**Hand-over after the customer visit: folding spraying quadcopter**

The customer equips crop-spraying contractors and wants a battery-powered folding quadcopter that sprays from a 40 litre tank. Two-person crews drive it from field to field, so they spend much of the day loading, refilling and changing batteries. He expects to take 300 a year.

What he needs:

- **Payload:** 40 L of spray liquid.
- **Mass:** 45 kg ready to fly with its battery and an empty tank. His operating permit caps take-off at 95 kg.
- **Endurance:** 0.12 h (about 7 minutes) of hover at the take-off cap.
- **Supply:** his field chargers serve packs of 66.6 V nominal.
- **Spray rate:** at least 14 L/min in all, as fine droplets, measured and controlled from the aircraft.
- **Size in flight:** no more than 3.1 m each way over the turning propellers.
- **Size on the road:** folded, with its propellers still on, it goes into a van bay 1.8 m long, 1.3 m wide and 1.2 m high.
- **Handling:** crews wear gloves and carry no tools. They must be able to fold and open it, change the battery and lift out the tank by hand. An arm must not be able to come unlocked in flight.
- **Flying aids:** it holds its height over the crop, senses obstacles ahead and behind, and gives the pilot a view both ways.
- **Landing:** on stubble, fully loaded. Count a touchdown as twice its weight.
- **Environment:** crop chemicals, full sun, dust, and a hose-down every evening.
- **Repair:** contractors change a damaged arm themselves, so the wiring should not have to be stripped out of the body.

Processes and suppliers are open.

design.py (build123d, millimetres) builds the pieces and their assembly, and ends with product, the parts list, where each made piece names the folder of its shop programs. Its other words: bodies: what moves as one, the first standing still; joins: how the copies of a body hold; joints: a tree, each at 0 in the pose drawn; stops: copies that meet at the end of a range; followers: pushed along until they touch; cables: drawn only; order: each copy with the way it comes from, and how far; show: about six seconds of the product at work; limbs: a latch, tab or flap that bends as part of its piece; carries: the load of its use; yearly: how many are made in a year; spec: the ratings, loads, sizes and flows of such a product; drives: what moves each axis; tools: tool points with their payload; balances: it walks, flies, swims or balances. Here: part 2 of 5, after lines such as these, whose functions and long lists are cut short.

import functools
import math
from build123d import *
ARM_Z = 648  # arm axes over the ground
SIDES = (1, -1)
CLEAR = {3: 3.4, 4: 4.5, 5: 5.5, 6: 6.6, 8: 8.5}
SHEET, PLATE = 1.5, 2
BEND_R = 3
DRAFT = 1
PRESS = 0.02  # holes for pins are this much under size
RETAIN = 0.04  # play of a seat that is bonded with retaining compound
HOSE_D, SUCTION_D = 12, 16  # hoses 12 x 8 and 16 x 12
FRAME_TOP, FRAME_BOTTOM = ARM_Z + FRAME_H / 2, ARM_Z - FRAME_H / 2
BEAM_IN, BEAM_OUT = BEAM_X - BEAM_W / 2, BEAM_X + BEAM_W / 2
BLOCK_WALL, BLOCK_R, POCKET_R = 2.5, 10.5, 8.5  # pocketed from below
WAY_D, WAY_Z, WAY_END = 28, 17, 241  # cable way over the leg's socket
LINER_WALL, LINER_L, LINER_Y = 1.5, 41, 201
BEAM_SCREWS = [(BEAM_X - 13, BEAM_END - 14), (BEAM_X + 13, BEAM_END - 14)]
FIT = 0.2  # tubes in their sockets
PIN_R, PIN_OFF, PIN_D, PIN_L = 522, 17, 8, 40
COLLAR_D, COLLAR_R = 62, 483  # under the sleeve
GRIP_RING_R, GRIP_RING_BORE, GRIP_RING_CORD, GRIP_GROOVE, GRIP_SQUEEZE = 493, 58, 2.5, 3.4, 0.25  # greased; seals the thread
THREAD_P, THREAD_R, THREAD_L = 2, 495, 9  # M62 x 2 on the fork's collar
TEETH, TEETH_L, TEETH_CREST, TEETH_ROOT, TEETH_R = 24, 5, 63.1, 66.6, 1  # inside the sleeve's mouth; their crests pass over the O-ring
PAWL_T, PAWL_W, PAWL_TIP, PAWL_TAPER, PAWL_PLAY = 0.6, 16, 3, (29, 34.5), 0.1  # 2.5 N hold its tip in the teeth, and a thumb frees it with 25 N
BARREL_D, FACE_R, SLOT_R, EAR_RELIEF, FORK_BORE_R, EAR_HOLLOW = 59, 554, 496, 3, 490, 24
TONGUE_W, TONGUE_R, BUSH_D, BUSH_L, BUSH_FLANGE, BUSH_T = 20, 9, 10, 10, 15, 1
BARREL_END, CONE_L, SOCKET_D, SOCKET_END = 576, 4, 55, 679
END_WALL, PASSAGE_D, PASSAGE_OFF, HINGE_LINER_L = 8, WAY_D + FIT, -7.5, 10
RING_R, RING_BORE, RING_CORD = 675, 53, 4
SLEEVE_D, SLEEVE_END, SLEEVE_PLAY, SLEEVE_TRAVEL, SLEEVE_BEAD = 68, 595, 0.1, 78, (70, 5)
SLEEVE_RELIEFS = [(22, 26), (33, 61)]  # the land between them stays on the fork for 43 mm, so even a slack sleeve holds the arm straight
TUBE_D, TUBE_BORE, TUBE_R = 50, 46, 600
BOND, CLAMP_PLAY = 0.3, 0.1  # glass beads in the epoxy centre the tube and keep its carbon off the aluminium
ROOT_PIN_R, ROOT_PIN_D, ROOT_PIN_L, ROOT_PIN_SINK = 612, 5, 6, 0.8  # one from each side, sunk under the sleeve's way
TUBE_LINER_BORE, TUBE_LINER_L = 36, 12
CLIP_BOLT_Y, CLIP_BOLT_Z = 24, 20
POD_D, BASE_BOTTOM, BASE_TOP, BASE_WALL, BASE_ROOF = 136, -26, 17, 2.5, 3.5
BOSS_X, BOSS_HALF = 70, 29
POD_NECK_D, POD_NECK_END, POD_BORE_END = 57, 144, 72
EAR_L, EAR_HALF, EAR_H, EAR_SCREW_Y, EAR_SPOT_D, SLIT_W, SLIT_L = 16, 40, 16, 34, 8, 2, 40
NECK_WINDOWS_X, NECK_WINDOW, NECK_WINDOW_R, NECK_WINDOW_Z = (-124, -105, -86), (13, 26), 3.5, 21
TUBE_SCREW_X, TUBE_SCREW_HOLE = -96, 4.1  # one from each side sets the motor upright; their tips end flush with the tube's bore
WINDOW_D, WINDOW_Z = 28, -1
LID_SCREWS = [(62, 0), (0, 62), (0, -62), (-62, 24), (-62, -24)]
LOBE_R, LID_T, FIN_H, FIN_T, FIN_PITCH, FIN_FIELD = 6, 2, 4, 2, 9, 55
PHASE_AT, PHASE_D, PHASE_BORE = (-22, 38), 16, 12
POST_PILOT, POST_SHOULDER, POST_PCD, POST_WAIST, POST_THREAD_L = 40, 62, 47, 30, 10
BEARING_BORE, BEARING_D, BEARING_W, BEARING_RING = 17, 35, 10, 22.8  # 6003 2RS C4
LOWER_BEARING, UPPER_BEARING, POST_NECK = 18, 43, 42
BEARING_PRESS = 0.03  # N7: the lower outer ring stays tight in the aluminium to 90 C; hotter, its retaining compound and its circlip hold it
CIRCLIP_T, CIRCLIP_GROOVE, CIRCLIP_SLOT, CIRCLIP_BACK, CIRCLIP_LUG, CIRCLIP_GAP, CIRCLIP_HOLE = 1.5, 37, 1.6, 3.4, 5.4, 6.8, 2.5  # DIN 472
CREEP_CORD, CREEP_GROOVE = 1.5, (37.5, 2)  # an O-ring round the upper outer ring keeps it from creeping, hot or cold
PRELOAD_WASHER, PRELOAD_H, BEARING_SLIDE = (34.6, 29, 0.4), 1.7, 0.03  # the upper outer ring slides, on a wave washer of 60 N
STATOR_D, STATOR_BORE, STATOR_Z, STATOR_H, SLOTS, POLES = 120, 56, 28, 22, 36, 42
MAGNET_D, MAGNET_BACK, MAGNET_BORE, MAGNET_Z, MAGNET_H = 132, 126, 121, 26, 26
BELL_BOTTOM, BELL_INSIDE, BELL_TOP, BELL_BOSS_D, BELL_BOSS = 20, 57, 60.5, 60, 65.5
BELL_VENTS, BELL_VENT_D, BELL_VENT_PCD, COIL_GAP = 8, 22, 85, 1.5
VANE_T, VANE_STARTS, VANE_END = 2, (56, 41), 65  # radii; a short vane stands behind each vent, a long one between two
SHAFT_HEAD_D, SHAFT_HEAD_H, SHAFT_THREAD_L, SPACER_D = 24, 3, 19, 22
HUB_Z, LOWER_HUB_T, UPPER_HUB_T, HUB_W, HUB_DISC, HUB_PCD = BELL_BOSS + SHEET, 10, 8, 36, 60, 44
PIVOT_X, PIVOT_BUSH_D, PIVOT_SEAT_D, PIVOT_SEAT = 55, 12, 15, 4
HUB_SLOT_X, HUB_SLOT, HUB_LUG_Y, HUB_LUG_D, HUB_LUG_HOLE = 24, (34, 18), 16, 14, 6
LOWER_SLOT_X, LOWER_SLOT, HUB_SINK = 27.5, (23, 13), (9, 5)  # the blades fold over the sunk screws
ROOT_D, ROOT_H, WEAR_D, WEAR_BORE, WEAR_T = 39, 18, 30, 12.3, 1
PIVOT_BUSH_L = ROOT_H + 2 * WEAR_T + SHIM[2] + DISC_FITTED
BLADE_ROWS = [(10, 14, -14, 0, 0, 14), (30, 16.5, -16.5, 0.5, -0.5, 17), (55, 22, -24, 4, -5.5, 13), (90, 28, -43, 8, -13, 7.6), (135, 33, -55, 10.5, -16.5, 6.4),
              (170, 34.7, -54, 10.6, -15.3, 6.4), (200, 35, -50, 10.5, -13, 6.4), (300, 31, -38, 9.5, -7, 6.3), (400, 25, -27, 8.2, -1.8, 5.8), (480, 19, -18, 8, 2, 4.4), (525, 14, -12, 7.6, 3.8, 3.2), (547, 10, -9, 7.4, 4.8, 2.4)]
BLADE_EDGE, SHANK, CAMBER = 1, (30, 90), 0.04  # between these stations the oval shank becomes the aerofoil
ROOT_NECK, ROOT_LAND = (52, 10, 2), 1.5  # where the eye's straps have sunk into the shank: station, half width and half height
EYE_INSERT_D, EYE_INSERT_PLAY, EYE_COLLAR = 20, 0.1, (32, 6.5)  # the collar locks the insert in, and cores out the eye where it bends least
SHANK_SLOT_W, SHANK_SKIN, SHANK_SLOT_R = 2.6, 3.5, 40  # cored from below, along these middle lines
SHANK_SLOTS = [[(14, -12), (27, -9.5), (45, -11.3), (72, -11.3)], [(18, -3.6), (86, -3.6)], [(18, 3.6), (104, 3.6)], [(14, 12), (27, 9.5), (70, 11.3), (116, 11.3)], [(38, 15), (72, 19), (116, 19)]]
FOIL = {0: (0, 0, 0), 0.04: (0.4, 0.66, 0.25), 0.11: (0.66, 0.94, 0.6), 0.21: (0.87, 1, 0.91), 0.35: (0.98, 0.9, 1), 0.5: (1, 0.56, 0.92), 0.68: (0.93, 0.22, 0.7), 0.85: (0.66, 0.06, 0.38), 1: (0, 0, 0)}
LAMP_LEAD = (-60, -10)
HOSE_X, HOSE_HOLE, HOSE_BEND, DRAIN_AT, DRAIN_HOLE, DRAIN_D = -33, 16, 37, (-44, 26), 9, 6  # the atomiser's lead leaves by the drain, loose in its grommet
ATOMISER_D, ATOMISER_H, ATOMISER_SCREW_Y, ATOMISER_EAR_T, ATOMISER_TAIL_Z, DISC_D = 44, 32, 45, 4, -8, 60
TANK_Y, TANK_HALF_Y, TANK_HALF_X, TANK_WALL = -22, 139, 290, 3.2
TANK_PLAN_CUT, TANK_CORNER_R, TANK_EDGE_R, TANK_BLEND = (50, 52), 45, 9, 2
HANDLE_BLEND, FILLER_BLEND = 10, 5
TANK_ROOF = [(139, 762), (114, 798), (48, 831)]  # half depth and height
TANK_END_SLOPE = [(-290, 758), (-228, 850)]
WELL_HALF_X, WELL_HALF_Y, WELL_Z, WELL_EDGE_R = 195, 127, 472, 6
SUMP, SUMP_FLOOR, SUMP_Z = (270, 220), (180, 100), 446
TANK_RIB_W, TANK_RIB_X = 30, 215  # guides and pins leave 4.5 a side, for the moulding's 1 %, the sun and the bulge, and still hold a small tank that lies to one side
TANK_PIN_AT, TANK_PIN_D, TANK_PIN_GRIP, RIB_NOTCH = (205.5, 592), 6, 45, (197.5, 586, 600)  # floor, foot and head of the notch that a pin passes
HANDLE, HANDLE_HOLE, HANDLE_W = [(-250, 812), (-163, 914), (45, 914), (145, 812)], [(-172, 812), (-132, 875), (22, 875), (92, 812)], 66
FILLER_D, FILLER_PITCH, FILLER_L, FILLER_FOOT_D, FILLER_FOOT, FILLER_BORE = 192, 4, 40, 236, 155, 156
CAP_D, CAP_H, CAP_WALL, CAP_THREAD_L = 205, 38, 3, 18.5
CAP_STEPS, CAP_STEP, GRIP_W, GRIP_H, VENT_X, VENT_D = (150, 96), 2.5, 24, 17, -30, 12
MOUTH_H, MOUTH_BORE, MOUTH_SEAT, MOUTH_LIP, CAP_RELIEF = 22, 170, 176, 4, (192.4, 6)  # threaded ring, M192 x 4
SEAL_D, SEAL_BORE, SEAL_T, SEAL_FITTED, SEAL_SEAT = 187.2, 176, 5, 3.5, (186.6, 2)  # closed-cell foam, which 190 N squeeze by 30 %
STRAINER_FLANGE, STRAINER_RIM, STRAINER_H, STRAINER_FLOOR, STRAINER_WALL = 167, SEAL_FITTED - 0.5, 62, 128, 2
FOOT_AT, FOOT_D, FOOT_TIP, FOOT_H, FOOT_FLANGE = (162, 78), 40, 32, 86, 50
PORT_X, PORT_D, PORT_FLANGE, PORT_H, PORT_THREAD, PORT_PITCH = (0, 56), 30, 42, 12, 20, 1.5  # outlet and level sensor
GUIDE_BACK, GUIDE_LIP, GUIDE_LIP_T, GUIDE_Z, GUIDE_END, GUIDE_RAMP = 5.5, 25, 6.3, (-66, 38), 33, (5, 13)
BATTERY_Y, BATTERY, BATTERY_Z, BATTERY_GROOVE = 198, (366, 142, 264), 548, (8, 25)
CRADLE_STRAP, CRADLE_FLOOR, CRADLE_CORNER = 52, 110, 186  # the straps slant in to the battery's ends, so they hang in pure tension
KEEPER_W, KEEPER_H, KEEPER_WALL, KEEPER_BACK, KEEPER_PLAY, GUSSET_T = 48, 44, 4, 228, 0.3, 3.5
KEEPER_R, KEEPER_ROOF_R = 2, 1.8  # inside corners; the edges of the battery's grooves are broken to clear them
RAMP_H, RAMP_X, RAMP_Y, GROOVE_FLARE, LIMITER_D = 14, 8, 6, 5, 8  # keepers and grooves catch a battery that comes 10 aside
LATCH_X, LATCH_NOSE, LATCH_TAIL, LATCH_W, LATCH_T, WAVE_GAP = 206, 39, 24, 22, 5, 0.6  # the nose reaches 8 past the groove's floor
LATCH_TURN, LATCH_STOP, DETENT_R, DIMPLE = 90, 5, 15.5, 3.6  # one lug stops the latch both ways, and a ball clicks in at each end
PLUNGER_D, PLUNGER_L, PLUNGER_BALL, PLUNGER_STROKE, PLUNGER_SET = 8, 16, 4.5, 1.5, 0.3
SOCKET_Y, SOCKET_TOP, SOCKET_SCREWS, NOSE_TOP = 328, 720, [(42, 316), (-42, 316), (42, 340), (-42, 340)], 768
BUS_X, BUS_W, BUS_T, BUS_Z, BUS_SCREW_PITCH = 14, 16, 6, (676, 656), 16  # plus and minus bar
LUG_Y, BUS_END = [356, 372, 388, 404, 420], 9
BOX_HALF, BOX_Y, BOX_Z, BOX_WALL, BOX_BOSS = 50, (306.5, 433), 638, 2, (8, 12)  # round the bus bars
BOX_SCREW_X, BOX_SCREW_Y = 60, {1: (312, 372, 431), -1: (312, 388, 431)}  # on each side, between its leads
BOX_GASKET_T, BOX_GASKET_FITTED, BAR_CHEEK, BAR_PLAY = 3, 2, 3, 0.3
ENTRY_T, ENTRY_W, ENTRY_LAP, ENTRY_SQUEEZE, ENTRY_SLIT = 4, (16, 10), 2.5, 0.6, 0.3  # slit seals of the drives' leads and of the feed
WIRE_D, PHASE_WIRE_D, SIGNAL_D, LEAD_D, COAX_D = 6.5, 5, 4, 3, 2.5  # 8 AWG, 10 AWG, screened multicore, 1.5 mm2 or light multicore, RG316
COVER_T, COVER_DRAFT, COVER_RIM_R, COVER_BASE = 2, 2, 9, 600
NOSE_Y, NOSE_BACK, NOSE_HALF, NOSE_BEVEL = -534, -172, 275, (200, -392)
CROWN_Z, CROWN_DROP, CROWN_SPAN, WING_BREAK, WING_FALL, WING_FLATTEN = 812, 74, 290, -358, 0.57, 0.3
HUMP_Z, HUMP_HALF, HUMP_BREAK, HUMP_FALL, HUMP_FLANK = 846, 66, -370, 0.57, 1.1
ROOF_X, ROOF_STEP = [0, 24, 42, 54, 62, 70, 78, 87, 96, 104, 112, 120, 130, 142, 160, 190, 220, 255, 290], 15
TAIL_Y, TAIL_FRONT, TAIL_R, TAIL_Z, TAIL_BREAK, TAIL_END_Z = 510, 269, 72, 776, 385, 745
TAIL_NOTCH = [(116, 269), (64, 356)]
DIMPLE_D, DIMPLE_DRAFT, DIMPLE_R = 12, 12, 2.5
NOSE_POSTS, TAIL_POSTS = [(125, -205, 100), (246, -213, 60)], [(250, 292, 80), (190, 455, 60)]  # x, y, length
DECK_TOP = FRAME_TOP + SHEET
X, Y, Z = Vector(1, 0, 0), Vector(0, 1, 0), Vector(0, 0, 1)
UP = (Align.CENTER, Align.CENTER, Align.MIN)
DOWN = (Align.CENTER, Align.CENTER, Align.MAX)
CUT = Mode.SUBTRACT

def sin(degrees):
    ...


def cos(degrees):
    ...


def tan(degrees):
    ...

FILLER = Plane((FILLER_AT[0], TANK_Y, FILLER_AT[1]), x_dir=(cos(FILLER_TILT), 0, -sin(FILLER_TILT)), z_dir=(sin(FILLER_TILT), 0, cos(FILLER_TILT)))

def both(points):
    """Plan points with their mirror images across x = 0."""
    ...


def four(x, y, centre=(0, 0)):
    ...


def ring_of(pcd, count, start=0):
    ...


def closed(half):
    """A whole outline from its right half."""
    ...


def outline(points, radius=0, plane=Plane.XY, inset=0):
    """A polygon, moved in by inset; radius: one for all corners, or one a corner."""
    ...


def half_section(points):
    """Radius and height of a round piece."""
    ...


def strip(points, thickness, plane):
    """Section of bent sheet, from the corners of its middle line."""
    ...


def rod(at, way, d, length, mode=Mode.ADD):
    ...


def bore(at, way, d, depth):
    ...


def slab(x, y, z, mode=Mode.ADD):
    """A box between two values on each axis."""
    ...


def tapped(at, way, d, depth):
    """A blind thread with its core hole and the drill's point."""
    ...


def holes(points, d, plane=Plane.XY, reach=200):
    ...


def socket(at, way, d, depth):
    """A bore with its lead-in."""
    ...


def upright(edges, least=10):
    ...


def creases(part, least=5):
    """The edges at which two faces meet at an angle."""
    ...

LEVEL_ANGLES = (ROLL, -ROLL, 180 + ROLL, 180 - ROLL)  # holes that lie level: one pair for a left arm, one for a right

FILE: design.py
def tongue_profile():
    """Outside of the arm's half, from the face that meets the fork; z = 0 is the pin."""
    face, cone, ring, end = (r - PIN_R for r in (FACE_R, BARREL_END, RING_R, SOCKET_END))
    barrel, neck = BARREL_D / 2, SOCKET_D / 2
    groove = [(neck, ring - RING_CORD / 2), (RING_BORE / 2, ring - RING_CORD / 2), (RING_BORE / 2, ring + RING_CORD / 2), (neck, ring + RING_CORD / 2)]
    return [(barrel, face), (barrel, cone), (neck, cone + CONE_L), *groove, (neck, end - 0.5), (neck - 0.5, end)]


def make_hinge_tongue():
    profile, seat, tube = tongue_profile(), TUBE_R - PIN_R, (TUBE_D + BOND) / 2
    face, end = profile[0][1], profile[-1][1]
    with BuildPart() as tongue:
        revolve(half_section([(0, face), *profile, (tube + 0.5, end), (tube, end - 0.5), (tube, seat), (TUBE_BORE / 2, seat), (TUBE_BORE / 2, face + END_WALL), (0, face + END_WALL)]), Axis.Z)
        slab((PIN_OFF - TONGUE_R, PIN_OFF + TONGUE_R), (-TONGUE_W / 2, TONGUE_W / 2), (0, face))
        rod((PIN_OFF, -TONGUE_W / 2, 0), Y, 2 * TONGUE_R, TONGUE_W)
        bore((PIN_OFF, -TONGUE_W / 2, 0), Y, BUSH_D, TONGUE_W)
        bore((PASSAGE_OFF, 0, face), Z, PASSAGE_D, END_WALL)
        for angle in LEVEL_ANGLES:
            bore((0, 0, ROOT_PIN_R - PIN_R), (cos(angle), sin(angle), 0), ROOT_PIN_D, SOCKET_D)
    return tongue.part


def make_hinge_liner():
    """Keeps the loom off the edges of fork and tongue"""
    return spacer(WAY_D, WAY_D - 2 * LINER_WALL, HINGE_LINER_L)


def tube_liner_profile():
    """Its bore, with a lead-in at each end."""
    r, h = TUBE_LINER_BORE / 2, TUBE_LINER_L / 2
    return [(r + 2, h), (r, h - 2), (r, 2 - h), (r + 2, -h)]


ROOT_PIN_FLOOR = SOCKET_D / 2 - ROOT_PIN_SINK - ROOT_PIN_L


def make_tube_liner():
    """Bonded in the tube's root: the root pins stop in it, and the loom slides through a clear bore"""
    r, h = (TUBE_BORE - FIT) / 2, TUBE_LINER_L / 2
    with BuildPart() as liner:
        revolve(half_section([(r, -h), (r, h), *tube_liner_profile()]), Axis.Z)
        for s in SIDES:
            bore((0, s * ROOT_PIN_FLOOR, 0), Y * s, ROOT_PIN_D, ROOT_PIN_L)
    return liner.part


def sleeve_profiles():
    """Outside and bore of the lock sleeve, from its mouth."""
    end, step, thread = (r - COLLAR_R for r in (SLEEVE_END, BARREL_END, THREAD_R + 0.5))
    r, barrel, tail, mouth = SLEEVE_D / 2, (BARREL_D + SLEEVE_PLAY) / 2, (SOCKET_D + SLEEVE_PLAY) / 2, GRIP_RING_BORE / 2 + GRIP_RING_CORD - GRIP_SQUEEZE
    crest, bead, bead_l, slope = TEETH_CREST / 2, SLEEVE_BEAD[0] / 2, SLEEVE_BEAD[1], 2 * CONE_L / (BARREL_D - SOCKET_D)
    outside = [(bead - 1, 0), (bead, 1), (bead, bead_l), (r, bead_l + 2), (r, step), (r - 2.5, step + 8), (r - 2.5, end - 5), (r - 1.5, end - 5), (r - 1.5, end - 1), (r - 2.5, end)]
    (first, last), (near, far) = SLEEVE_RELIEFS
    inside = [(crest, 0), (crest, TEETH_L), (mouth, TEETH_L + 1.5), (mouth, thread), (COLLAR_D / 2, thread), (COLLAR_D / 2, first), (mouth, first), (mouth, last), (barrel + 0.4, last), (barrel, last + 1.5),
              (barrel, near), (mouth, near), (mouth, far), (barrel, far), *((radius, step + slope * (BARREL_D / 2 - radius)) for radius in (barrel, tail)), (tail, end)]
    return outside, inside


def ratchet():
    """The gaps between the teeth: a square flank against unscrewing, and a ramp the other way."""
    flank, crest, deep = -PAWL_TIP / 2 - PAWL_PLAY, TEETH_CREST / 2, TEETH_ROOT / 2
    land = 360 / TEETH - 4  # where the ramp comes out, just short of the next flank
    with BuildSketch() as gaps:
        with PolarLocations(0, TEETH):
            add(outline([(crest - 2, flank), (deep, flank), (deep, PAWL_TIP / 3), (crest * cos(land), crest * sin(land))], [0, TEETH_R, 2 * TEETH_R, 0]))
    return gaps.sketch


def make_lock_sleeve():
    """A union nut: it screws onto the fork, and its cone centres the arm's half and draws it against the fork's ears. Its lands splint the two."""
    outside, inside = sleeve_profiles()
    with BuildPart() as sleeve:
        revolve(half_section(outside + inside[::-1]), Axis.Z)
        extrude(ratchet(), TEETH_L, mode=CUT)
    return sleeve.part


# ---- Motor pod
def pod_plan():
    """The round pod, drawn out to the neck with its clamping ears."""
    r = POD_D / 2
    touch = math.degrees(math.atan2(BOSS_HALF, -BOSS_X) - math.acos(r / math.hypot(BOSS_X, BOSS_HALF)))
    side = [(r * cos(touch), r * sin(touch)), (-BOSS_X, BOSS_HALF), (EAR_L - POD_NECK_END, BOSS_HALF), (EAR_L - POD_NECK_END, EAR_HALF), (-POD_NECK_END, EAR_HALF)]
    other = [(x, -y) for x, y in side[::-1]]
    with BuildSketch() as plan:
        with BuildLine():
            Polyline(*side, *other)
            ThreePointArc(other[-1], (r, 0), side[0])
        make_face()
        fillet(plan.vertices().filter_by(lambda v: abs(abs(v.Y) - BOSS_HALF) < 0.01), POCKET_R)
    return plan.sketch


def neck_section():
    """The tube's socket with a rib on each side."""
    with BuildSketch(Plane.YZ.offset(-POD_NECK_END)) as neck:
        Circle(POD_NECK_D / 2)
        Rectangle(2 * EAR_HALF, EAR_H)
        fillet(neck.vertices().filter_by(lambda v: abs(v.X) < POD_NECK_D / 2), POCKET_R)
    return neck.sketch


def neck_window(x):
    return outline(four(NECK_WINDOW[0] / 2, NECK_WINDOW[1] / 2, (x, 0)), NECK_WINDOW_R, Plane.XY.offset(NECK_WINDOW_Z)).face()


def make_motor_base():
    neck = POD_NECK_D / 2
    with BuildSketch(Plane.XY.offset(BASE_BOTTOM)) as room:
        Circle(POD_D / 2 - BASE_WALL)
        with Locations(*LID_SCREWS):
            Circle(LOBE_R, mode=CUT)
        fillet([v for v in room.vertices() if any(abs(math.dist((v.X, v.Y), p) - LOBE_R) < 0.01 for p in LID_SCREWS) and math.hypot(v.X, v.Y) > POD_D / 2 - BASE_WALL - 0.01], POCKET_R)
    with BuildPart() as base:
        slab((-BOSS_X, POD_D), (-POD_D, POD_D), (BASE_BOTTOM, BASE_TOP))
        extrude(neck_section(), POD_NECK_END - BOSS_X, dir=X)
        extrude(pod_plan(), POD_NECK_D, both=True, mode=Mode.INTERSECT)
        extrude(room.sketch, BASE_TOP - BASE_ROOF - BASE_BOTTOM, mode=CUT)
        socket((-POD_NECK_END, 0, 0), X, TUBE_D + CLAMP_PLAY, POD_NECK_END - POD_BORE_END)
        bore((-POD_BORE_END, 0, WINDOW_Z), X, WINDOW_D, 12)
        slab((-POD_NECK_END, SLIT_L - POD_NECK_END), (-EAR_HALF, EAR_HALF), (-SLIT_W / 2, SLIT_W / 2), CUT)
        extrude([neck_window(x) for x in NECK_WINDOWS_X], neck, mode=CUT)
        for s in SIDES:
            bore((EAR_L / 2 - POD_NECK_END, s * EAR_SCREW_Y, EAR_H / 2), Z, EAR_SPOT_D, neck)
            bore((EAR_L / 2 - POD_NECK_END, s * EAR_SCREW_Y, 0), Z, CLEAR[4], EAR_H / 2)
            bore((EAR_L / 2 - POD_NECK_END, s * EAR_SCREW_Y, 0), -Z, 4, neck)
        bore((TUBE_SCREW_X, -BOSS_HALF, 0), Y, 4, 2 * BOSS_HALF)
        holes([(0, 0)], POST_PILOT)
        holes(ring_of(POST_PCD, 4, 45), CLEAR[4])
        holes([PHASE_AT], PHASE_D)
        for p in LID_SCREWS:
            tapped((*p, BASE_BOTTOM), Z, 3, 9)
    return base.part


def make_base_lid():
    """Heat sink of the speed controller; z = 0 lies against the base. Two pads between its fins carry an atomiser."""
    pads, gap = [(0, s * ATOMISER_SCREW_Y) for s in SIDES], FIN_PITCH - FIN_T
    with BuildSketch(Plane.XY.offset(-LID_T)) as fins:
        with GridLocations(0, FIN_PITCH, 1, 12):
            Rectangle(2 * FIN_FIELD, FIN_T)
        with Locations(*pads):
            Rectangle(2 * FIN_PITCH, FIN_PITCH)
            with GridLocations(2 * FIN_PITCH, 0, 2, 1):
                Circle(gap / 2, mode=CUT)
        Circle(FIN_FIELD, mode=Mode.INTERSECT)
        with Locations((HOSE_X + HOSE_D, 0)):
            Rectangle(POD_D, 8 * FIN_PITCH, align=(Align.MAX, Align.CENTER), mode=CUT)
    with BuildPart() as lid:
        extrude(pod_plan(), LID_T, dir=-Z)
        split(bisect_by=Plane.YZ.offset(-BOSS_X))
        extrude(fins.sketch, FIN_H, dir=-Z)
        holes([*LID_SCREWS, LAMP_LEAD], CLEAR[3])
        holes(pads, 4)
        holes([(HOSE_X, 0)], HOSE_HOLE)
        holes([DRAIN_AT], DRAIN_HOLE)
    return lid.part


def post_profiles():
    """Outside from below, and bore from above."""
    low, top = BASE_TOP - BASE_ROOF, UPPER_BEARING + BEARING_W
    pilot, seat, bearing, stack = POST_PILOT / 2 - 0.02, STATOR_BORE / 2 - 0.02, (BEARING_D - BEARING_PRESS) / 2, STATOR_Z + STATOR_H
    outside = [(pilot - 0.5, low), (pilot, low + 0.5), (pilot, BASE_TOP), (POST_SHOULDER / 2, BASE_TOP), (POST_SHOULDER / 2, STATOR_Z), (seat, STATOR_Z), (seat, stack - 0.8), (seat - 0.8, stack),
               (POST_NECK / 2, stack), (POST_NECK / 2, top - 0.5), (POST_NECK / 2 - 0.5, top)]
    slide, floor = (BEARING_D + BEARING_SLIDE) / 2, UPPER_BEARING - PRELOAD_H
    inside = [(slide + 0.5, top), (slide, top - 0.5), (slide, floor), (POST_WAIST / 2, floor), (POST_WAIST / 2, LOWER_BEARING + BEARING_W), (bearing, LOWER_BEARING + BEARING_W),
              (bearing, low + 0.5), (bearing + 0.5, low)]
    return outside, inside


POST_GROOVES = {"circlip": (CIRCLIP_GROOVE, LOWER_BEARING - CIRCLIP_SLOT, CIRCLIP_SLOT), "O-ring": (CREEP_GROOVE[0], UPPER_BEARING + (BEARING_W - CREEP_GROOVE[1]) / 2, CREEP_GROOVE[1])}


def make_stator_post():
    """Carries the stator outside and both bearings inside"""
    outside, inside = post_profiles()
    with BuildPart() as post:
        revolve(half_section(outside + inside), Axis.Z)
        for d, z, width in POST_GROOVES.values():
            bore((0, 0, z), Z, d, width)
        for p in ring_of(POST_PCD, 4, 45):
            tapped((*p, BASE_TOP), Z, 4, POST_THREAD_L)
    return post.part


def bell_profiles():
    """Outside from the rim, and inside from the shaft's hole."""
    r, seat, hole = POD_D / 2, MAGNET_D / 2 + 0.03, (BEARING_BORE + RETAIN) / 2
    outside = [(r - 0.4, BELL_BOTTOM), (r, BELL_BOTTOM + 0.4), (r, BELL_TOP - 2), (r - 2, BELL_TOP), (BELL_BOSS_D / 2, BELL_TOP), (BELL_BOSS_D / 2, BELL_BOSS)]
    inside = [(hole, BELL_BOSS), (hole, BELL_INSIDE), (seat - 1.5, BELL_INSIDE), (seat - 1.5, MAGNET_Z + MAGNET_H), (seat, MAGNET_Z + MAGNET_H), (seat, BELL_BOTTOM + 0.4), (seat + 0.4, BELL_BOTTOM)]
    return outside, inside


def make_motor_bell():
    """Its vanes and cover make a fan, which draws about 8 L/s in under the rim, between the coils and through the vents."""
    outside, inside = bell_profiles()
    with BuildPart() as bell:
        revolve(half_section(outside + inside), Axis.Z)
        with BuildSketch(Plane.XY.offset(BELL_TOP)):
            for k, start in enumerate(VANE_STARTS):
                with PolarLocations((start + VANE_END) / 2, BELL_VENTS, k * 180 / BELL_VENTS):
                    SlotOverall(VANE_END - start, VANE_T)
        extrude(amount=BELL_BOSS - BELL_TOP)
        holes(ring_of(HUB_PCD, 4, 45), 5)
        holes(ring_of(BELL_VENT_PCD, BELL_VENTS), BELL_VENT_D)
    return bell.part


def make_bell_cover():
    """Keeps rain out of the bell's vents; the air leaves under its rim."""
    with BuildPart() as cover:
        Cylinder(POD_D / 2 - 2, SHEET, align=UP)
        holes([(0, 0)], SHAFT_HEAD_D + 0.4)
        holes(ring_of(HUB_PCD, 4, 45), CLEAR[5])
    return cover.part


def shaft_profile():
    r, low, head = BEARING_BORE / 2, LOWER_BEARING + 0.3, SHAFT_HEAD_D / 2 - 0.02
    return [(r - 0.5, low), (r, low + 0.5), (r, BELL_BOSS), (head, BELL_BOSS), (head, BELL_BOSS + SHEET + SHAFT_HEAD_H - 0.5), (head - 0.5, BELL_BOSS + SHEET + SHAFT_HEAD_H)]


def make_motor_shaft():
    """Bonded into the bell, and clamped through the bearings by the end screw; its head centres the blade hub"""
    profile = shaft_profile()
    with BuildPart() as shaft:
        revolve(half_section([(0, profile[0][1]), *profile, (0, profile[-1][1])]), Axis.Z)
        tapped((0, 0, profile[0][1]), Z, 8, SHAFT_THREAD_L)
    return shaft.part


def spacer(d, hole, length):
    with BuildPart() as ring:
        Cylinder(d / 2, length, align=UP)
        Cylinder(hole / 2, length, align=UP, mode=CUT)
    return ring.part


def make_bearing_spacer():
    return spacer(SPACER_D, BEARING_BORE + 0.2, UPPER_BEARING - LOWER_BEARING - BEARING_W)


def make_bell_spacer():
    return spacer(SPACER_D, BEARING_BORE + 0.2, BELL_INSIDE - UPPER_BEARING - BEARING_W)


def make_pivot_bush():
    return spacer(PIVOT_BUSH_D, 8.1, PIVOT_BUSH_L)


def make_lower_hub():
    with BuildPart() as hub:
        with BuildSketch() as plan:
            SlotCenterToCenter(2 * PIVOT_X, HUB_W)
            Circle(HUB_DISC / 2)
            fillet(plan.vertices().filter_by(lambda v: abs(abs(v.Y) - HUB_W / 2) < 0.01 and abs(v.X) < HUB_DISC / 2), 6)
            with Locations(*both([(LOWER_SLOT_X, 0)])):
                SlotOverall(*LOWER_SLOT, mode=CUT)
        extrude(amount=LOWER_HUB_T)
        holes([(0, 0)], SHAFT_HEAD_D)
        holes(ring_of(HUB_PCD, 4, 45), CLEAR[5])
        for p in ring_of(HUB_PCD, 4, 45):
            bore((*p, LOWER_HUB_T), -Z, *HUB_SINK)
        holes(both([(PIVOT_X, 0)]), 8)
    return hub.part


def make_upper_hub():
    with BuildPart() as hub:
        with BuildSketch() as plan:
            SlotCenterToCenter(2 * PIVOT_X, HUB_W)
            SlotCenterToCenter(2 * HUB_LUG_Y, HUB_LUG_D, rotation=90)
            fillet(plan.vertices().filter_by(lambda v: abs(abs(v.Y) - HUB_W / 2) < 0.01 and abs(v.X) < HUB_LUG_D), 6)
            for s in SIDES:
                add(outline(four(HUB_SLOT[0] / 2, HUB_SLOT[1] / 2, (s * HUB_SLOT_X, 0)), 6), mode=CUT)
        extrude(amount=UPPER_HUB_T)
        holes([(0, HUB_LUG_Y), (0, 0), (0, -HUB_LUG_Y)], HUB_LUG_HOLE)
        for s in SIDES:
            bore((s * PIVOT_X, 0, 0), Z, 8.1, UPPER_HUB_T)
            bore((s * PIVOT_X, 0, UPPER_HUB_T), -Z, PIVOT_SEAT_D, PIVOT_SEAT)
    return hub.part


def blade_points(row, side):
    """Upper (1) or lower (-1) face of an aerofoil, from the leading edge."""
    x, lead, trail, lead_z, trail_z, thick = row
    out = min(max((x - SHANK[0]) / (SHANK[1] - SHANK[0]), 0), 1)
    rises = {u: CAMBER * (lead - trail) * out * arch + side * (BLADE_EDGE + (thick - BLADE_EDGE) * (oval + (foil - oval) * out)) / 2 for u, (oval, foil, arch) in FOIL.items()}
    return [Vector(x, lead + (trail - lead) * u, lead_z + (trail_z - lead_z) * u + rise) for u, rise in rises.items()]


def aerofoil(row):
    upper, lower = (Edge.make_spline(blade_points(row, side), parameters=list(FOIL)) for side in SIDES)
    return Face(Wire([upper, Edge.make_line(upper @ 1, lower @ 1), lower, Edge.make_line(lower @ 0, upper @ 0)]))


def blade_skin():
    return Solid.make_loft([aerofoil(row).outer_wire() for row in BLADE_ROWS])


def insert_profile():
    r, collar, half = EYE_INSERT_D / 2, EYE_COLLAR[0] / 2, EYE_COLLAR[1] / 2
    upper = [(collar, half - 0.5), (collar - 0.5, half), (r + 1, half), (r, half + 1), (r, ROOT_H / 2)]
    return [(x, -z) for x, z in upper[::-1]] + upper


def make_blade_insert():
    """Moulded into the blade's eye, where it spreads the pull; hard anodised and greased, it turns on the pivot bush"""
    hole, h = (PIVOT_BUSH_D + EYE_INSERT_PLAY) / 2, ROOT_H / 2
    with BuildPart() as insert:
        revolve(half_section([(hole, -h), *insert_profile(), (hole, h)]), Axis.Z)
    return insert.part


def eye_plan(z, inset):
    """The loop round the insert, drawn out along the shank."""
    r, (end, half, _) = ROOT_D / 2 - inset, ROOT_NECK
    touch = math.degrees(math.atan2(half, end) + math.acos(ROOT_D / 2 / math.hypot(end, half)))
    side = [(r * cos(touch), r * sin(touch)), (end, half - inset / sin(touch))]
    with BuildSketch(Plane.XY.offset(z)) as plan:
        with BuildLine():
            Polyline(*side, *[(x, -y) for x, y in side[::-1]])
            ThreePointArc((side[0][0], -side[0][1]), (-r, 0), side[0])
        make_face()
    return plan.sketch


@functools.cache
def solid_blade():
    r, h, (end, _, low) = ROOT_D / 2, ROOT_H / 2, ROOT_NECK
    side = [(-ROOT_D, h), (r, h), (end, low)]
    with BuildPart() as blade:
        loft([eye_plan(z, inset) for z, inset in ((-h, 0.2), (-ROOT_LAND, 0), (ROOT_LAND, 0), (h, 0.2))], ruled=True)
        extrude(outline(side + [(x, -z) for x, z in side[::-1]], plane=Plane.XZ), ROOT_D, both=True, mode=Mode.INTERSECT)
        add(blade_skin())
    return blade.part


@functools.cache
def shank_coring():
    """Narrow slots that lie along the load, and begin in the lee of the insert."""
    with BuildPart() as coring:
        with BuildSketch(Plane.XY.offset(-ROOT_H / 2 - 3)):
            for points in SHANK_SLOTS:
                with BuildLine(mode=Mode.PRIVATE) as middle:
                    if len(points) > 2:
                        FilletPolyline(*points, radius=SHANK_SLOT_R)
                    else:
                        Line(*points)
                SlotArc(middle.wire(), SHANK_SLOT_W)
        extrude(amount=ROOT_H + 3, taper=DRAFT)
        add(solid_blade().moved(Pos(0, 0, -SHANK_SKIN)), mode=Mode.INTERSECT)
    return coring.part


@functools.cache
def make_blade():
    """Turns anticlockwise, seen from above."""
    h = ROOT_H / 2
    with BuildPart() as blade:
        add(solid_blade())
        add(shank_coring(), mode=CUT)
        revolve(half_section([(0, -h), *insert_profile(), (0, h)]), Axis.Z, mode=CUT)
    return blade.part


def make_mirrored_blade():
    with BuildPart() as blade:
        add(make_blade())
        mirror(about=Plane.XZ, mode=Mode.REPLACE)
    return blade.part

# ---- Tank: modelled in the craft's x and z, about its own middle in y
@functools.cache
def tank_body(inset):
    """The tank's outside, or with inset = wall the room inside it."""
    x, y, (cut_x, cut_y), edge = TANK_HALF_X, TANK_HALF_Y, TANK_PLAN_CUT, TANK_EDGE_R - inset
    with BuildPart() as top:
        extrude(outline(closed([(x - cut_x, -y), (x, cut_y - y), (x, y - cut_y), (x - cut_x, y)]), TANK_CORNER_R, Plane.XY.offset(FRAME_TOP + inset), inset), HANDLE[1][1] - FRAME_TOP)
        (_, eaves), knuckle, ridge = TANK_ROOF
        lean = (y - knuckle[0]) / (knuckle[1] - eaves)
        extrude(outline(closed([(y + 20, WELL_Z), (y + 20, eaves - 20 / lean), knuckle, ridge]), [0, 0, 30, 60, 60, 30, 0, 0], Plane.YZ, inset), x + 10, both=True, mode=Mode.INTERSECT)
        (x0, z0), (x1, z1) = TANK_END_SLOPE
        extrude(outline([(2 * x0 - x1, WELL_Z), (2 * x0 - x1, 2 * z0 - z1), (x1, z1), (x + 20, z1), (x + 20, WELL_Z)], plane=Plane.XZ, inset=inset), y + 10, both=True, mode=Mode.INTERSECT)
        fillet(creases(top.part), edge)
    with BuildPart() as well:
        side = [(WELL_HALF_X, WELL_HALF_Y), (WELL_HALF_X, TANK_RIB_W / 2), (TANK_RIB_X, TANK_RIB_W / 2)]
        plan = closed(side + [(a, -b) for a, b in side[::-1]])
        extrude(outline(plan, [28, TANK_BLEND, 7, 7, TANK_BLEND, 28] * 2, Plane.XY.offset(WELL_Z + inset), inset), FRAME_TOP + 20 - WELL_Z)
        fillet(well.edges().group_by(Axis.Z)[0], WELL_EDGE_R - inset)
    with BuildPart() as sump:
        rise = WELL_Z - SUMP_Z
        loft([outline(four(SUMP_FLOOR[0] / 2 - inset / 3, SUMP_FLOOR[1] / 2 - inset / 4), 20, Plane.XY.offset(SUMP_Z + inset)),
              outline(four(SUMP[0] / 2 - inset / 3 + (SUMP[0] - SUMP_FLOOR[0]) / 2 / rise, SUMP[1] / 2 - inset / 4 + (SUMP[1] - SUMP_FLOOR[1]) / 2 / rise), 40, Plane.XY.offset(WELL_Z + 1 + inset))], ruled=True)
    with BuildPart() as handle:
        extrude(outline(HANDLE, [0, 30, 30, 0], Plane.XZ, inset), HANDLE_W / 2 - inset, both=True)
        extrude(outline(HANDLE_HOLE, [0, 14, 14, 0], Plane.XZ, -inset), HANDLE_W, both=True, mode=CUT)
        fillet(handle.edges().filter_by(lambda e: abs(abs(e.center().Y) - HANDLE_W / 2 + inset) < 0.01 and e.center().Z > HANDLE[0][1] + inset + 1), edge)
    with BuildPart() as filler:
        r, bevel = FILLER_D / 2 - inset, 2 - 0.4 * inset
        revolve(half_section([(0, -MOUTH_H - inset), (r - bevel, -MOUTH_H - inset), (r, -MOUTH_H - bevel - inset), (r, -FILLER_L), (FILLER_FOOT_D / 2 - inset, -FILLER_FOOT), (0, -FILLER_FOOT)]), Axis.Z)
    with BuildPart() as body:
        add([top.part, well.part, sump.part, handle.part, filler.part.moved(Pos(0, -TANK_Y, 0) * FILLER.location)])
        for s, radius in zip(SIDES, (FILLER_BLEND, HANDLE_BLEND)):
            fillet([e for e in creases(body.part, 70) if e.center().Z > eaves and s * e.center().X > 0], radius + inset)
        fillet(creases(body.part, 70), TANK_BLEND + inset)
        floor, foot, head = RIB_NOTCH
        for s in SIDES:
            notch = [(s * floor, foot), (s * TANK_HALF_X, foot), (s * TANK_HALF_X, head), (s * floor, head)]
            extrude(outline(notch, [TANK_BLEND, 0, 0, TANK_BLEND], Plane.XZ, -inset), TANK_RIB_W, both=True, mode=CUT)
    return body.part


def make_tank():
    with BuildPart() as tank:
        add(tank_body(0))
        add(tank_body(TANK_WALL), mode=CUT)
        bore(FILLER.origin - Y * TANK_Y, -FILLER.z_dir, MOUTH_SEAT, MOUTH_H + TANK_WALL + 1)
        for x in PORT_X:
            bore((x, 0, SUMP_Z), Z, PORT_D, 2 * TANK_WALL)
    return tank.part


def mouth_profiles():
    r, foot = FILLER_D / 2, -MOUTH_H - TANK_WALL + 0.2
    outside = [(r - 2.5, 0), (r, -2.5), (r, 2 - MOUTH_H), (r - 2, -MOUTH_H), (MOUTH_SEAT / 2 - 0.1, -MOUTH_H), (MOUTH_SEAT / 2 - 0.1, foot + 0.5), (MOUTH_SEAT / 2 - 0.6, foot)]
    return outside, [(MOUTH_BORE / 2, foot), (MOUTH_BORE / 2, -MOUTH_LIP), (FILLER_BORE / 2, -MOUTH_LIP), (FILLER_BORE / 2, 0)]


def make_filler_ring():
    """Spin-welded into the tank; carries the cap's thread and the strainer"""
    outside, inside = mouth_profiles()
    with BuildPart() as ring:
        revolve(half_section(outside + inside), Axis.Z)
    return ring.part


def cap_body(inset):
    """z = 0 lies on the filler's mouth."""
    top, rim, r, (outer, inner) = SEAL_FITTED + CAP_WALL - inset, SEAL_FITTED + CAP_WALL - CAP_H, CAP_D / 2 - inset, CAP_STEPS
    neck = FILLER_D / 2 + CAP_WALL + 0.4 - inset
    if inset:
        skirt = [(r + 0.4, rim - 1), (r, rim + 12), (FILLER_D / 2, -CAP_THREAD_L), (FILLER_D / 2, top - SEAL_SEAT[1]), (SEAL_SEAT[0] / 2, top - SEAL_SEAT[1]), (SEAL_SEAT[0] / 2, top)]
    else:
        skirt = [(r + 0.4, rim), (r, rim + 14), (neck + 0.5, rim + 17), (neck, top - 2), (neck - 2, top)]
    with BuildPart() as cap:
        revolve(half_section([(0, skirt[0][1]), *skirt, (outer / 2 + 1.5 - inset / 2, top), (outer / 2 - inset / 2, top + CAP_STEP), (inner / 2 + 1.5 - inset / 2, top + CAP_STEP),
                              (inner / 2 - inset / 2, top + 2 * CAP_STEP), (0, top + 2 * CAP_STEP)]), Axis.Z)
        reach = SEAL_BORE / 2 + 1.5 - inset
        with BuildSketch(Plane.YZ) as arch:
            with BuildLine():
                ThreePointArc((-reach, top + 5), (0, top + GRIP_H), (reach, top + 5))
                Polyline((reach, top + 5), (reach + 0.5, top - 1), (-reach - 0.5, top - 1), (-reach, top + 5))
            make_face()
        grip = Solid.extrude(arch.sketch.face().moved(Pos(-GRIP_W, 0, 0)), X * 2 * GRIP_W)
        wedge = outline(closed([(GRIP_W / 2 - inset, top - 1), (GRIP_W / 2 - inset - 2, top + GRIP_H + 1)]), plane=Plane.XZ.offset(CAP_D))
        add(grip & Solid.extrude(wedge.face(), Y * 2 * CAP_D))
    return cap.part


def make_filler_cap():
    rim = SEAL_FITTED + CAP_WALL - CAP_H
    with BuildPart() as cap:
        add(cap_body(0))
        for x, y in four(9, CAP_D / 2 + 2):  # thumb lugs
            extrude(outline(four(1.75, 4, (x, y)), plane=Plane.XY.offset(rim)), 13, taper=DRAFT)
        add(cap_body(CAP_WALL), mode=CUT)
        bore((0, 0, SEAL_FITTED - SEAL_SEAT[1]), -Z, *CAP_RELIEF)
        holes([(VENT_X, 0)], VENT_D)
    return cap.part


def make_cap_seal():
    return spacer(SEAL_D, SEAL_BORE, SEAL_T)


def strainer_section():
    r, floor, t = FILLER_BORE / 2 - 0.5, STRAINER_FLOOR / 2, STRAINER_WALL
    return [(0, -STRAINER_H), (floor, -STRAINER_H), (r, 0), (STRAINER_FLANGE / 2, 0), (STRAINER_FLANGE / 2, STRAINER_RIM), (r - t + 0.4, STRAINER_RIM), (floor - t + 0.4, t - STRAINER_H), (0, t - STRAINER_H)]


def make_strainer():
    floor, t = STRAINER_FLOOR / 2, STRAINER_WALL
    with BuildPart() as strainer:
        revolve(half_section(strainer_section()), Axis.Z)
        with BuildSketch(Plane.XY.offset(-STRAINER_H)):
            with PolarLocations(floor - 19, 36):
                Rectangle(26, 2)
            with PolarLocations(floor - 45, 14):
                Rectangle(18, 2)
        extrude(amount=t, mode=CUT)
    return strainer.part


def foot_section():
    t = 3
    return [(0, -FOOT_H), (FOOT_TIP / 2 - 2, -FOOT_H), (FOOT_TIP / 2, 2 - FOOT_H), (FOOT_D / 2, -t), (FOOT_FLANGE / 2, -t), (FOOT_FLANGE / 2, 0), (FOOT_D / 2 - t, 0), (FOOT_TIP / 2 - t, t - FOOT_H), (0, t - FOOT_H)]


def make_tank_foot():
    """Spin-welded under the tank, which stands on four of them when it is lifted out."""
    with BuildPart() as foot:
        revolve(half_section(foot_section()), Axis.Z)
    return foot.part


def port_profile():
    return [(PORT_FLANGE / 2 - 1, -PORT_H), (PORT_FLANGE / 2, 1 - PORT_H), (PORT_FLANGE / 2, 0), (PORT_D / 2 - 0.1, 0), (PORT_D / 2 - 0.1, TANK_WALL - 0.7), (PORT_D / 2 - 0.6, TANK_WALL - 0.2)]


def make_tank_port():
    """Spin-welded boss, tapped M20 x 1.5"""
    profile = port_profile()
    with BuildPart() as port:
        revolve(half_section([(PORT_THREAD / 2, profile[0][1]), *profile, (PORT_THREAD / 2, profile[-1][1])]), Axis.Z)
    return port.part


def guide_section():
    """x from the beam's inner face toward the tank."""
    near, far = TANK_Y + TANK_RIB_W / 2 + 1, TANK_Y - TANK_RIB_W / 2 - 1
    return [(0, GUIDE_END), (GUIDE_BACK, GUIDE_END), (GUIDE_BACK, near + GUIDE_LIP_T), (GUIDE_LIP, near + GUIDE_LIP_T), (GUIDE_LIP, near), (GUIDE_BACK, near), (GUIDE_BACK, far), (GUIDE_LIP, far),
            (GUIDE_LIP, far - GUIDE_LIP_T), (0, far - GUIDE_LIP_T)]


def make_tank_guide():
    """Funnels the tank's rib in, carries the pin that holds it down, and is the nut plate of the arm clips"""
    (low, top), (wide, deep), slot = GUIDE_Z, GUIDE_RAMP, TANK_RIB_W / 2 + 1
    with BuildPart() as guide:
        extrude(outline(guide_section(), plane=Plane.XY.offset(low)), top - low)
        funnel = [(TANK_Y + y, z) for y, z in closed([(slot, top - deep), (slot + wide, top)])]
        extrude(outline(funnel, plane=Plane.YZ.offset(GUIDE_BACK)), GUIDE_LIP, mode=CUT)
        holes(four(CLIP_BOLT_Y, CLIP_BOLT_Z), 5, Plane.YZ)
        holes([(BEAM_IN - TANK_PIN_AT[0], TANK_PIN_AT[1] - ARM_Z)], TANK_PIN_D + FIT, Plane.XZ)
    return guide.part


def make_mirrored_guide():
    with BuildPart() as guide:
        add(make_tank_guide())
        mirror(about=Plane.XY, mode=Mode.REPLACE)
    return guide.part


# ---- Battery bay
def cradle_line():
    half = [(BEAM_OUT - 2, FRAME_TOP + PLATE / 2), (BEAM_IN - BEND_R - PLATE / 2, FRAME_TOP + PLATE / 2), (CRADLE_CORNER, BATTERY_Z - PLATE / 2)]
    return closed(half)


def make_battery_cradle():
    """y = 0 is the line of its screws."""
    shift, wide = BATTERY_Y - BEAM_SCREWS[0][1], BATTERY[0] / 2
    with BuildPart() as cradle:
        extrude(strip(cradle_line(), PLATE, Plane.XZ), CRADLE_FLOOR, both=True)
        half = [(wide - 30, shift - CRADLE_FLOOR / 2), (wide - 5, -CRADLE_STRAP / 2), (BEAM_OUT, -CRADLE_STRAP / 2), (BEAM_OUT, CRADLE_STRAP / 2), (wide - 5, CRADLE_STRAP / 2), (wide - 30, shift + CRADLE_FLOOR / 2)]
        extrude(outline(closed(half), [8, 8, 0, 0, 8, 8] * 2), FRAME_TOP + PLATE, mode=Mode.INTERSECT)
        for x in (-104, 0, 104):
            extrude(outline(four(43, CRADLE_FLOOR / 2 - 20, (x, shift)), 12), FRAME_TOP, mode=CUT)
        holes(both([(x, 0) for x, _ in BEAM_SCREWS]), CLEAR[5], Plane.XY.offset(FRAME_TOP))
    return cradle.part


def keeper_plan(z, inset, back):
    """The section at a height: drafted all round, and ramped at the top toward the battery."""
    ramp = max(0, 1 - (KEEPER_H - z) / RAMP_H)
    face = BATTERY[0] / 2 + KEEPER_PLAY + RAMP_X * ramp
    tip, half = face - BATTERY_GROOVE[0], BATTERY_GROOVE[1] / 2 - KEEPER_PLAY - RAMP_Y * ramp
    side = [(back, KEEPER_W / 2), (face, KEEPER_W / 2), (face, half), (tip, half)]
    with BuildSketch() as plan:
        add(outline(side + [(x, -y) for x, y in side[::-1]], inset=inset + z * tan(DRAFT)))
        corners = plan.vertices()
        shoulders = [corners.sort_by_distance((face, s * KEEPER_W / 2, 0))[0] for s in SIDES]
        fillet([v for v in corners if v not in shoulders], KEEPER_R)
        fillet([plan.vertices().sort_by_distance(v)[0] for v in shoulders], KEEPER_R + KEEPER_WALL - inset)
    return plan.sketch.moved(Pos(0, 0, z))


def keeper_loft(inset, back):
    with BuildPart() as tower:
        loft([keeper_plan(z, inset, back) for z in (0, KEEPER_H - RAMP_H, KEEPER_H - inset)], ruled=True)
    return tower.part


def keeper_hollow():
    """The room inside the tower, open below."""
    with BuildPart() as hollow:
        add(keeper_loft(KEEPER_WALL, KEEPER_BACK))
        fillet(hollow.edges().group_by(Axis.Z)[-1], KEEPER_ROOF_R)
    return hollow.part


def make_battery_keeper():
    """Its tongue runs in the groove at the battery's end. Its side walls run on as gussets beside the screws."""
    toe, well = BEAM_OUT - 2, KEEPER_W / 2 - GUSSET_T
    with BuildPart() as between:
        extrude(outline(four(KEEPER_W, well, (KEEPER_BACK + KEEPER_W, 0)), plane=Plane.XY.offset(KEEPER_WALL)), KEEPER_H, taper=-DRAFT)
        fillet(between.edges(), KEEPER_R)
    with BuildPart() as keeper:
        add(keeper_loft(0, toe))
        slope = [(KEEPER_BACK + KEEPER_WALL, KEEPER_H), (toe, KEEPER_WALL + 2 * KEEPER_R), (toe, KEEPER_H)]
        extrude(outline(slope, plane=Plane.XZ), KEEPER_W, both=True, mode=CUT)
        add([between.part, keeper_hollow()], mode=CUT)
        stop = four(LATCH_STOP / 2, LATCH_STOP / 2, (LATCH_X + (LATCH_W + LATCH_STOP) / 2, -(LATCH_W + LATCH_STOP) / 2))
        extrude(outline(stop, plane=Plane.XY.offset(KEEPER_H)), LATCH_T - 1, taper=DRAFT)
        with Locations(*[(LATCH_X + DETENT_R * cos(turn), DETENT_R * sin(turn), KEEPER_H) for turn in (0, LATCH_TURN)]):
            Cone(0, DIMPLE / 2, DIMPLE / 2, align=DOWN, mode=CUT)
        holes([(x, 0) for x, _ in BEAM_SCREWS], LIMITER_D - PRESS)
        holes([(LATCH_X, 0)], CLEAR[5])
    return keeper.part


def make_battery_latch():
    """Turns into the slot at the battery's end"""
    with BuildPart() as latch:
        with BuildSketch():
            with Locations(((LATCH_TAIL - LATCH_NOSE) / 2, 0)):
                SlotOverall(LATCH_NOSE + LATCH_TAIL, LATCH_W)
            Circle(5.3 / 2, mode=CUT)
        extrude(amount=LATCH_T)
        holes([(DETENT_R, 0)], PLUNGER_D)
    return latch.part


BUS_SCREW_Y = [SOCKET_Y - BUS_SCREW_PITCH / 2, SOCKET_Y + BUS_SCREW_PITCH / 2]
DRIVE_LUGS = [(s * BUS_X, y, z - BUS_T, way) for s, z in zip(SIDES, BUS_Z) for y, way in zip(LUG_Y, 2 * SIDES)]  # x, y, z and the way along x that each points
FEED_LUGS = [(s * BUS_X, LUG_Y[-1], z - BUS_T, s) for s, z in zip(SIDES, BUS_Z)]


def make_bus_bar():
    """Shares one pole of the battery among the four drives and the power module"""
    with BuildPart() as bar:
        slab((-BUS_W / 2, BUS_W / 2), (BUS_SCREW_Y[0] - BUS_END, LUG_Y[-1] + BUS_END), (-BUS_T, 0))
        holes([(0, y) for y in BUS_SCREW_Y], CLEAR[6])
        holes([(0, y) for y in LUG_Y], 5)
    return bar.part


LUG_REACH, LUG_T, LUG_D, FEED_LUG_D = 24, 1.2, 8, 4.4
BOX_SCREWS = [(s * BOX_SCREW_X, y) for s, row in BOX_SCREW_Y.items() for y in row]
ENTRIES = [(way, y, width) for lugs, width in zip((DRIVE_LUGS[:4], FEED_LUGS), ENTRY_W) for _, y, _, way in lugs]  # side, y and width of each seal
ENTRY_H, ENTRY_OUT = sum(z - FEED_LUG_D / 2 - BOX_Z for _, _, z, _ in FEED_LUGS), BOX_HALF + ENTRY_T + BOX_WALL  # so high that the feed's seal, turned over, fits the other pole


def box_plan(inset):
    return outline(closed([(BOX_HALF, y) for y in BOX_Y]), 3, Plane.XY.offset(BOX_Z), inset)


def make_bus_box():
    """Sealed to the deck. Finished leads go in from below with their seals, and cheeks hold the bars' free ends. At the craft's y and z"""
    (boss, boss_h), foot, top, bar_end = BOX_BOSS, BOX_Z - BOX_GASKET_FITTED, BOX_Z + ENTRY_H - ENTRY_SQUEEZE, LUG_Y[-1] + BUS_END
    with BuildPart() as box:
        extrude(box_plan(0), FRAME_TOP - BOX_Z)
        extrude(outline(closed([(BOX_HALF + 3, BOX_Y[0]), (BOX_HALF + 3, BOX_Y[1] + 3)]), 3, Plane.XY.offset(FRAME_TOP - BOX_WALL)), BOX_WALL)
        for x, y in BOX_SCREWS:
            slab((0, x), (y - BOX_WALL, y + BOX_WALL / 2), (BOX_Z, foot + boss_h))
            rod((x, y, foot), Z, boss, boss_h)
            bore((x, y, foot), Z, 2.2, boss_h - 2)
        for s, y, width in ENTRIES:
            slab((0, s * ENTRY_OUT), (y - width / 2 - BOX_WALL, y + width / 2 + BOX_WALL), (BOX_Z, top + BOX_WALL))
        extrude(box_plan(BOX_WALL), FRAME_TOP - BOX_Z, mode=CUT)
        for s, y, width in ENTRIES:
            slab((s * BOX_HALF, s * (BOX_HALF + ENTRY_T)), (y - width / 2 + ENTRY_SQUEEZE, y + width / 2 - ENTRY_SQUEEZE), (BOX_Z, top), CUT)
            slab((0, s * ENTRY_OUT), (y - width / 2 + ENTRY_LAP, y + width / 2 - ENTRY_LAP), (BOX_Z, top - ENTRY_LAP), CUT)
        for s, z in zip(SIDES, BUS_Z):
            for grow, end, mode in ((BAR_PLAY + BOX_WALL, BOX_Y[1], Mode.ADD), (BAR_PLAY, bar_end + BAR_PLAY, CUT)):
                slab((s * BUS_X - BUS_W / 2 - grow, s * BUS_X + BUS_W / 2 + grow), (bar_end - BAR_CHEEK, end), (z - BUS_T, z + grow), mode)
    return box.part


def entry_seal(width, d, heights):
    """Slit from one side to each hole, so that it goes round a finished lead; its channel squeezes the slits shut. y = 0 lies on the lid's gasket"""
    with BuildPart() as seal:
        with BuildSketch():
            Rectangle(width, ENTRY_H, align=(Align.CENTER, Align.MIN))
            with Locations(*[(0, z - BOX_Z) for z in heights]):
                Circle((d - ENTRY_SQUEEZE) / 2, mode=CUT)
                Rectangle(width, ENTRY_SLIT, align=(Align.MIN, Align.CENTER), mode=CUT)
        extrude(amount=ENTRY_T / 2, both=True)
    return seal.part


def make_lead_seal():
    return entry_seal(ENTRY_W[0], WIRE_D, [z - BUS_T - LUG_D / 2 for z in BUS_Z])


def make_feed_seal():
    return entry_seal(ENTRY_W[1], LEAD_D, [BUS_Z[0] - BUS_T - FEED_LUG_D / 2])


def make_bus_gasket():
    """Closed-cell foam, which the lid squeezes by a third against the box's rim and the seals"""
    with BuildPart() as sheet:
        extrude(outline(closed([(ENTRY_OUT - 0.5, y) for y in (BOX_Y[0], BOX_Y[1] + 1)]), 3), BOX_GASKET_T)
    return sheet.part


def make_bus_lid():
    """Keeps wash water and fingers out from below"""
    with BuildPart() as lid:
        extrude(outline(closed([(BOX_SCREW_X + BOX_BOSS[0] / 2 + 1, y) for y in (BOX_Y[0], BOX_Y[1] + 3)]), 4), BOX_WALL)
        holes(BOX_SCREWS, CLEAR[3])
    return lid.part


# ---- Covers
def blend(a, b, width):
    """The higher of two faces, rounded where they meet."""
    return max(a, b) + max(width - abs(a - b), 0) ** 2 / (4 * width)


def nose_height(x, y):
    """Crowned wings that fall toward the nose, and the hump between them."""
    run = blend(0, WING_BREAK - y, 50)
    wing = CROWN_Z - WING_FALL * run - (CROWN_DROP - WING_FLATTEN * run) * (x / CROWN_SPAN) ** 2
    hump = HUMP_Z - HUMP_FALL * blend(0, HUMP_BREAK - y, 14) - HUMP_FLANK * blend(0, abs(x) - HUMP_HALF, 14)
    return blend(wing, hump, 14)


def nose_section(y, inset):
    """Section across the cover at y, down to below its lower edge."""
    def height(x):
        slope = math.hypot(nose_height(x + 4, y) - nose_height(x - 4, y), nose_height(x, y + 4) - nose_height(x, y - 4)) / 8
        return nose_height(x, y) - inset * math.hypot(1, slope)

    across = [-x for x in ROOF_X[:0:-1]] + ROOF_X
    top = [Vector(x, y, height(x)) for x in across]
    feet = [Vector(x, y, COVER_BASE - 20) for x in (across[-1], across[0])]
    return Wire([Edge.make_spline(top, parameters=across), *Wire.make_polygon([top[-1], *feet, top[0]], close=False).edges()])


NOSE_PLAN = closed([(NOSE_HALF, NOSE_BACK), (NOSE_HALF, NOSE_BEVEL[1]), (NOSE_BEVEL[0], NOSE_Y)])
TAIL_PLAN = closed([TAIL_NOTCH[1], TAIL_NOTCH[0], (NOSE_HALF, TAIL_FRONT), (NOSE_HALF, TAIL_Y)])


def dimples(body, posts, inset):
    for x, y, length in both(posts):
        with Locations((x, y, DECK_TOP + length + COVER_T - inset)):
            r = DIMPLE_D / 2 + inset * (1 - sin(DIMPLE_DRAFT)) / cos(DIMPLE_DRAFT)
            Cone(r, r + 20 * tan(DIMPLE_DRAFT), 20, align=UP, mode=CUT)
    funnels = [f for f in body.faces().filter_by(GeomType.CONE) if f.bounding_box().diagonal < 4 * DIMPLE_D]
    fillet([e for f in funnels for e in f.edges() if e.geom_type != GeomType.LINE and e.bounding_box().min.Z > f.bounding_box().min.Z + 0.1], DIMPLE_R - inset)


def drafted(plan, radii, inset):
    """Walls of a cover up to the hump's height, with their corners rounded."""
    base = COVER_BASE - inset
    with BuildPart() as walls:
        extrude(outline(plan, plane=Plane.XY.offset(base), inset=inset * (1 - tan(COVER_DRAFT))), HUMP_Z + 10 - base)
        draft(walls.faces().filter_by(Axis.Z, reverse=True), Plane.XY.offset(base), COVER_DRAFT)
        for (x, y), r in zip(plan, radii + radii[::-1]):
            fillet(upright(walls.edges()).sort_by_distance((x, y, base))[0], abs(r - inset))
    return walls.part


@functools.cache
def nose_body(inset):
    with BuildPart() as body:
        add(Solid.make_loft([nose_section(y, inset) for y in range(NOSE_BACK + 12, NOSE_Y - ROOF_STEP, -ROOF_STEP)]))
        add(drafted(NOSE_PLAN, [14, 50, 42], inset), mode=Mode.INTERSECT)
        fillet(body.faces().filter_by(GeomType.BSPLINE).sort_by(SortBy.AREA)[-1].edges(), COVER_RIM_R - inset)
        dimples(body, NOSE_POSTS, inset)
    return body.part
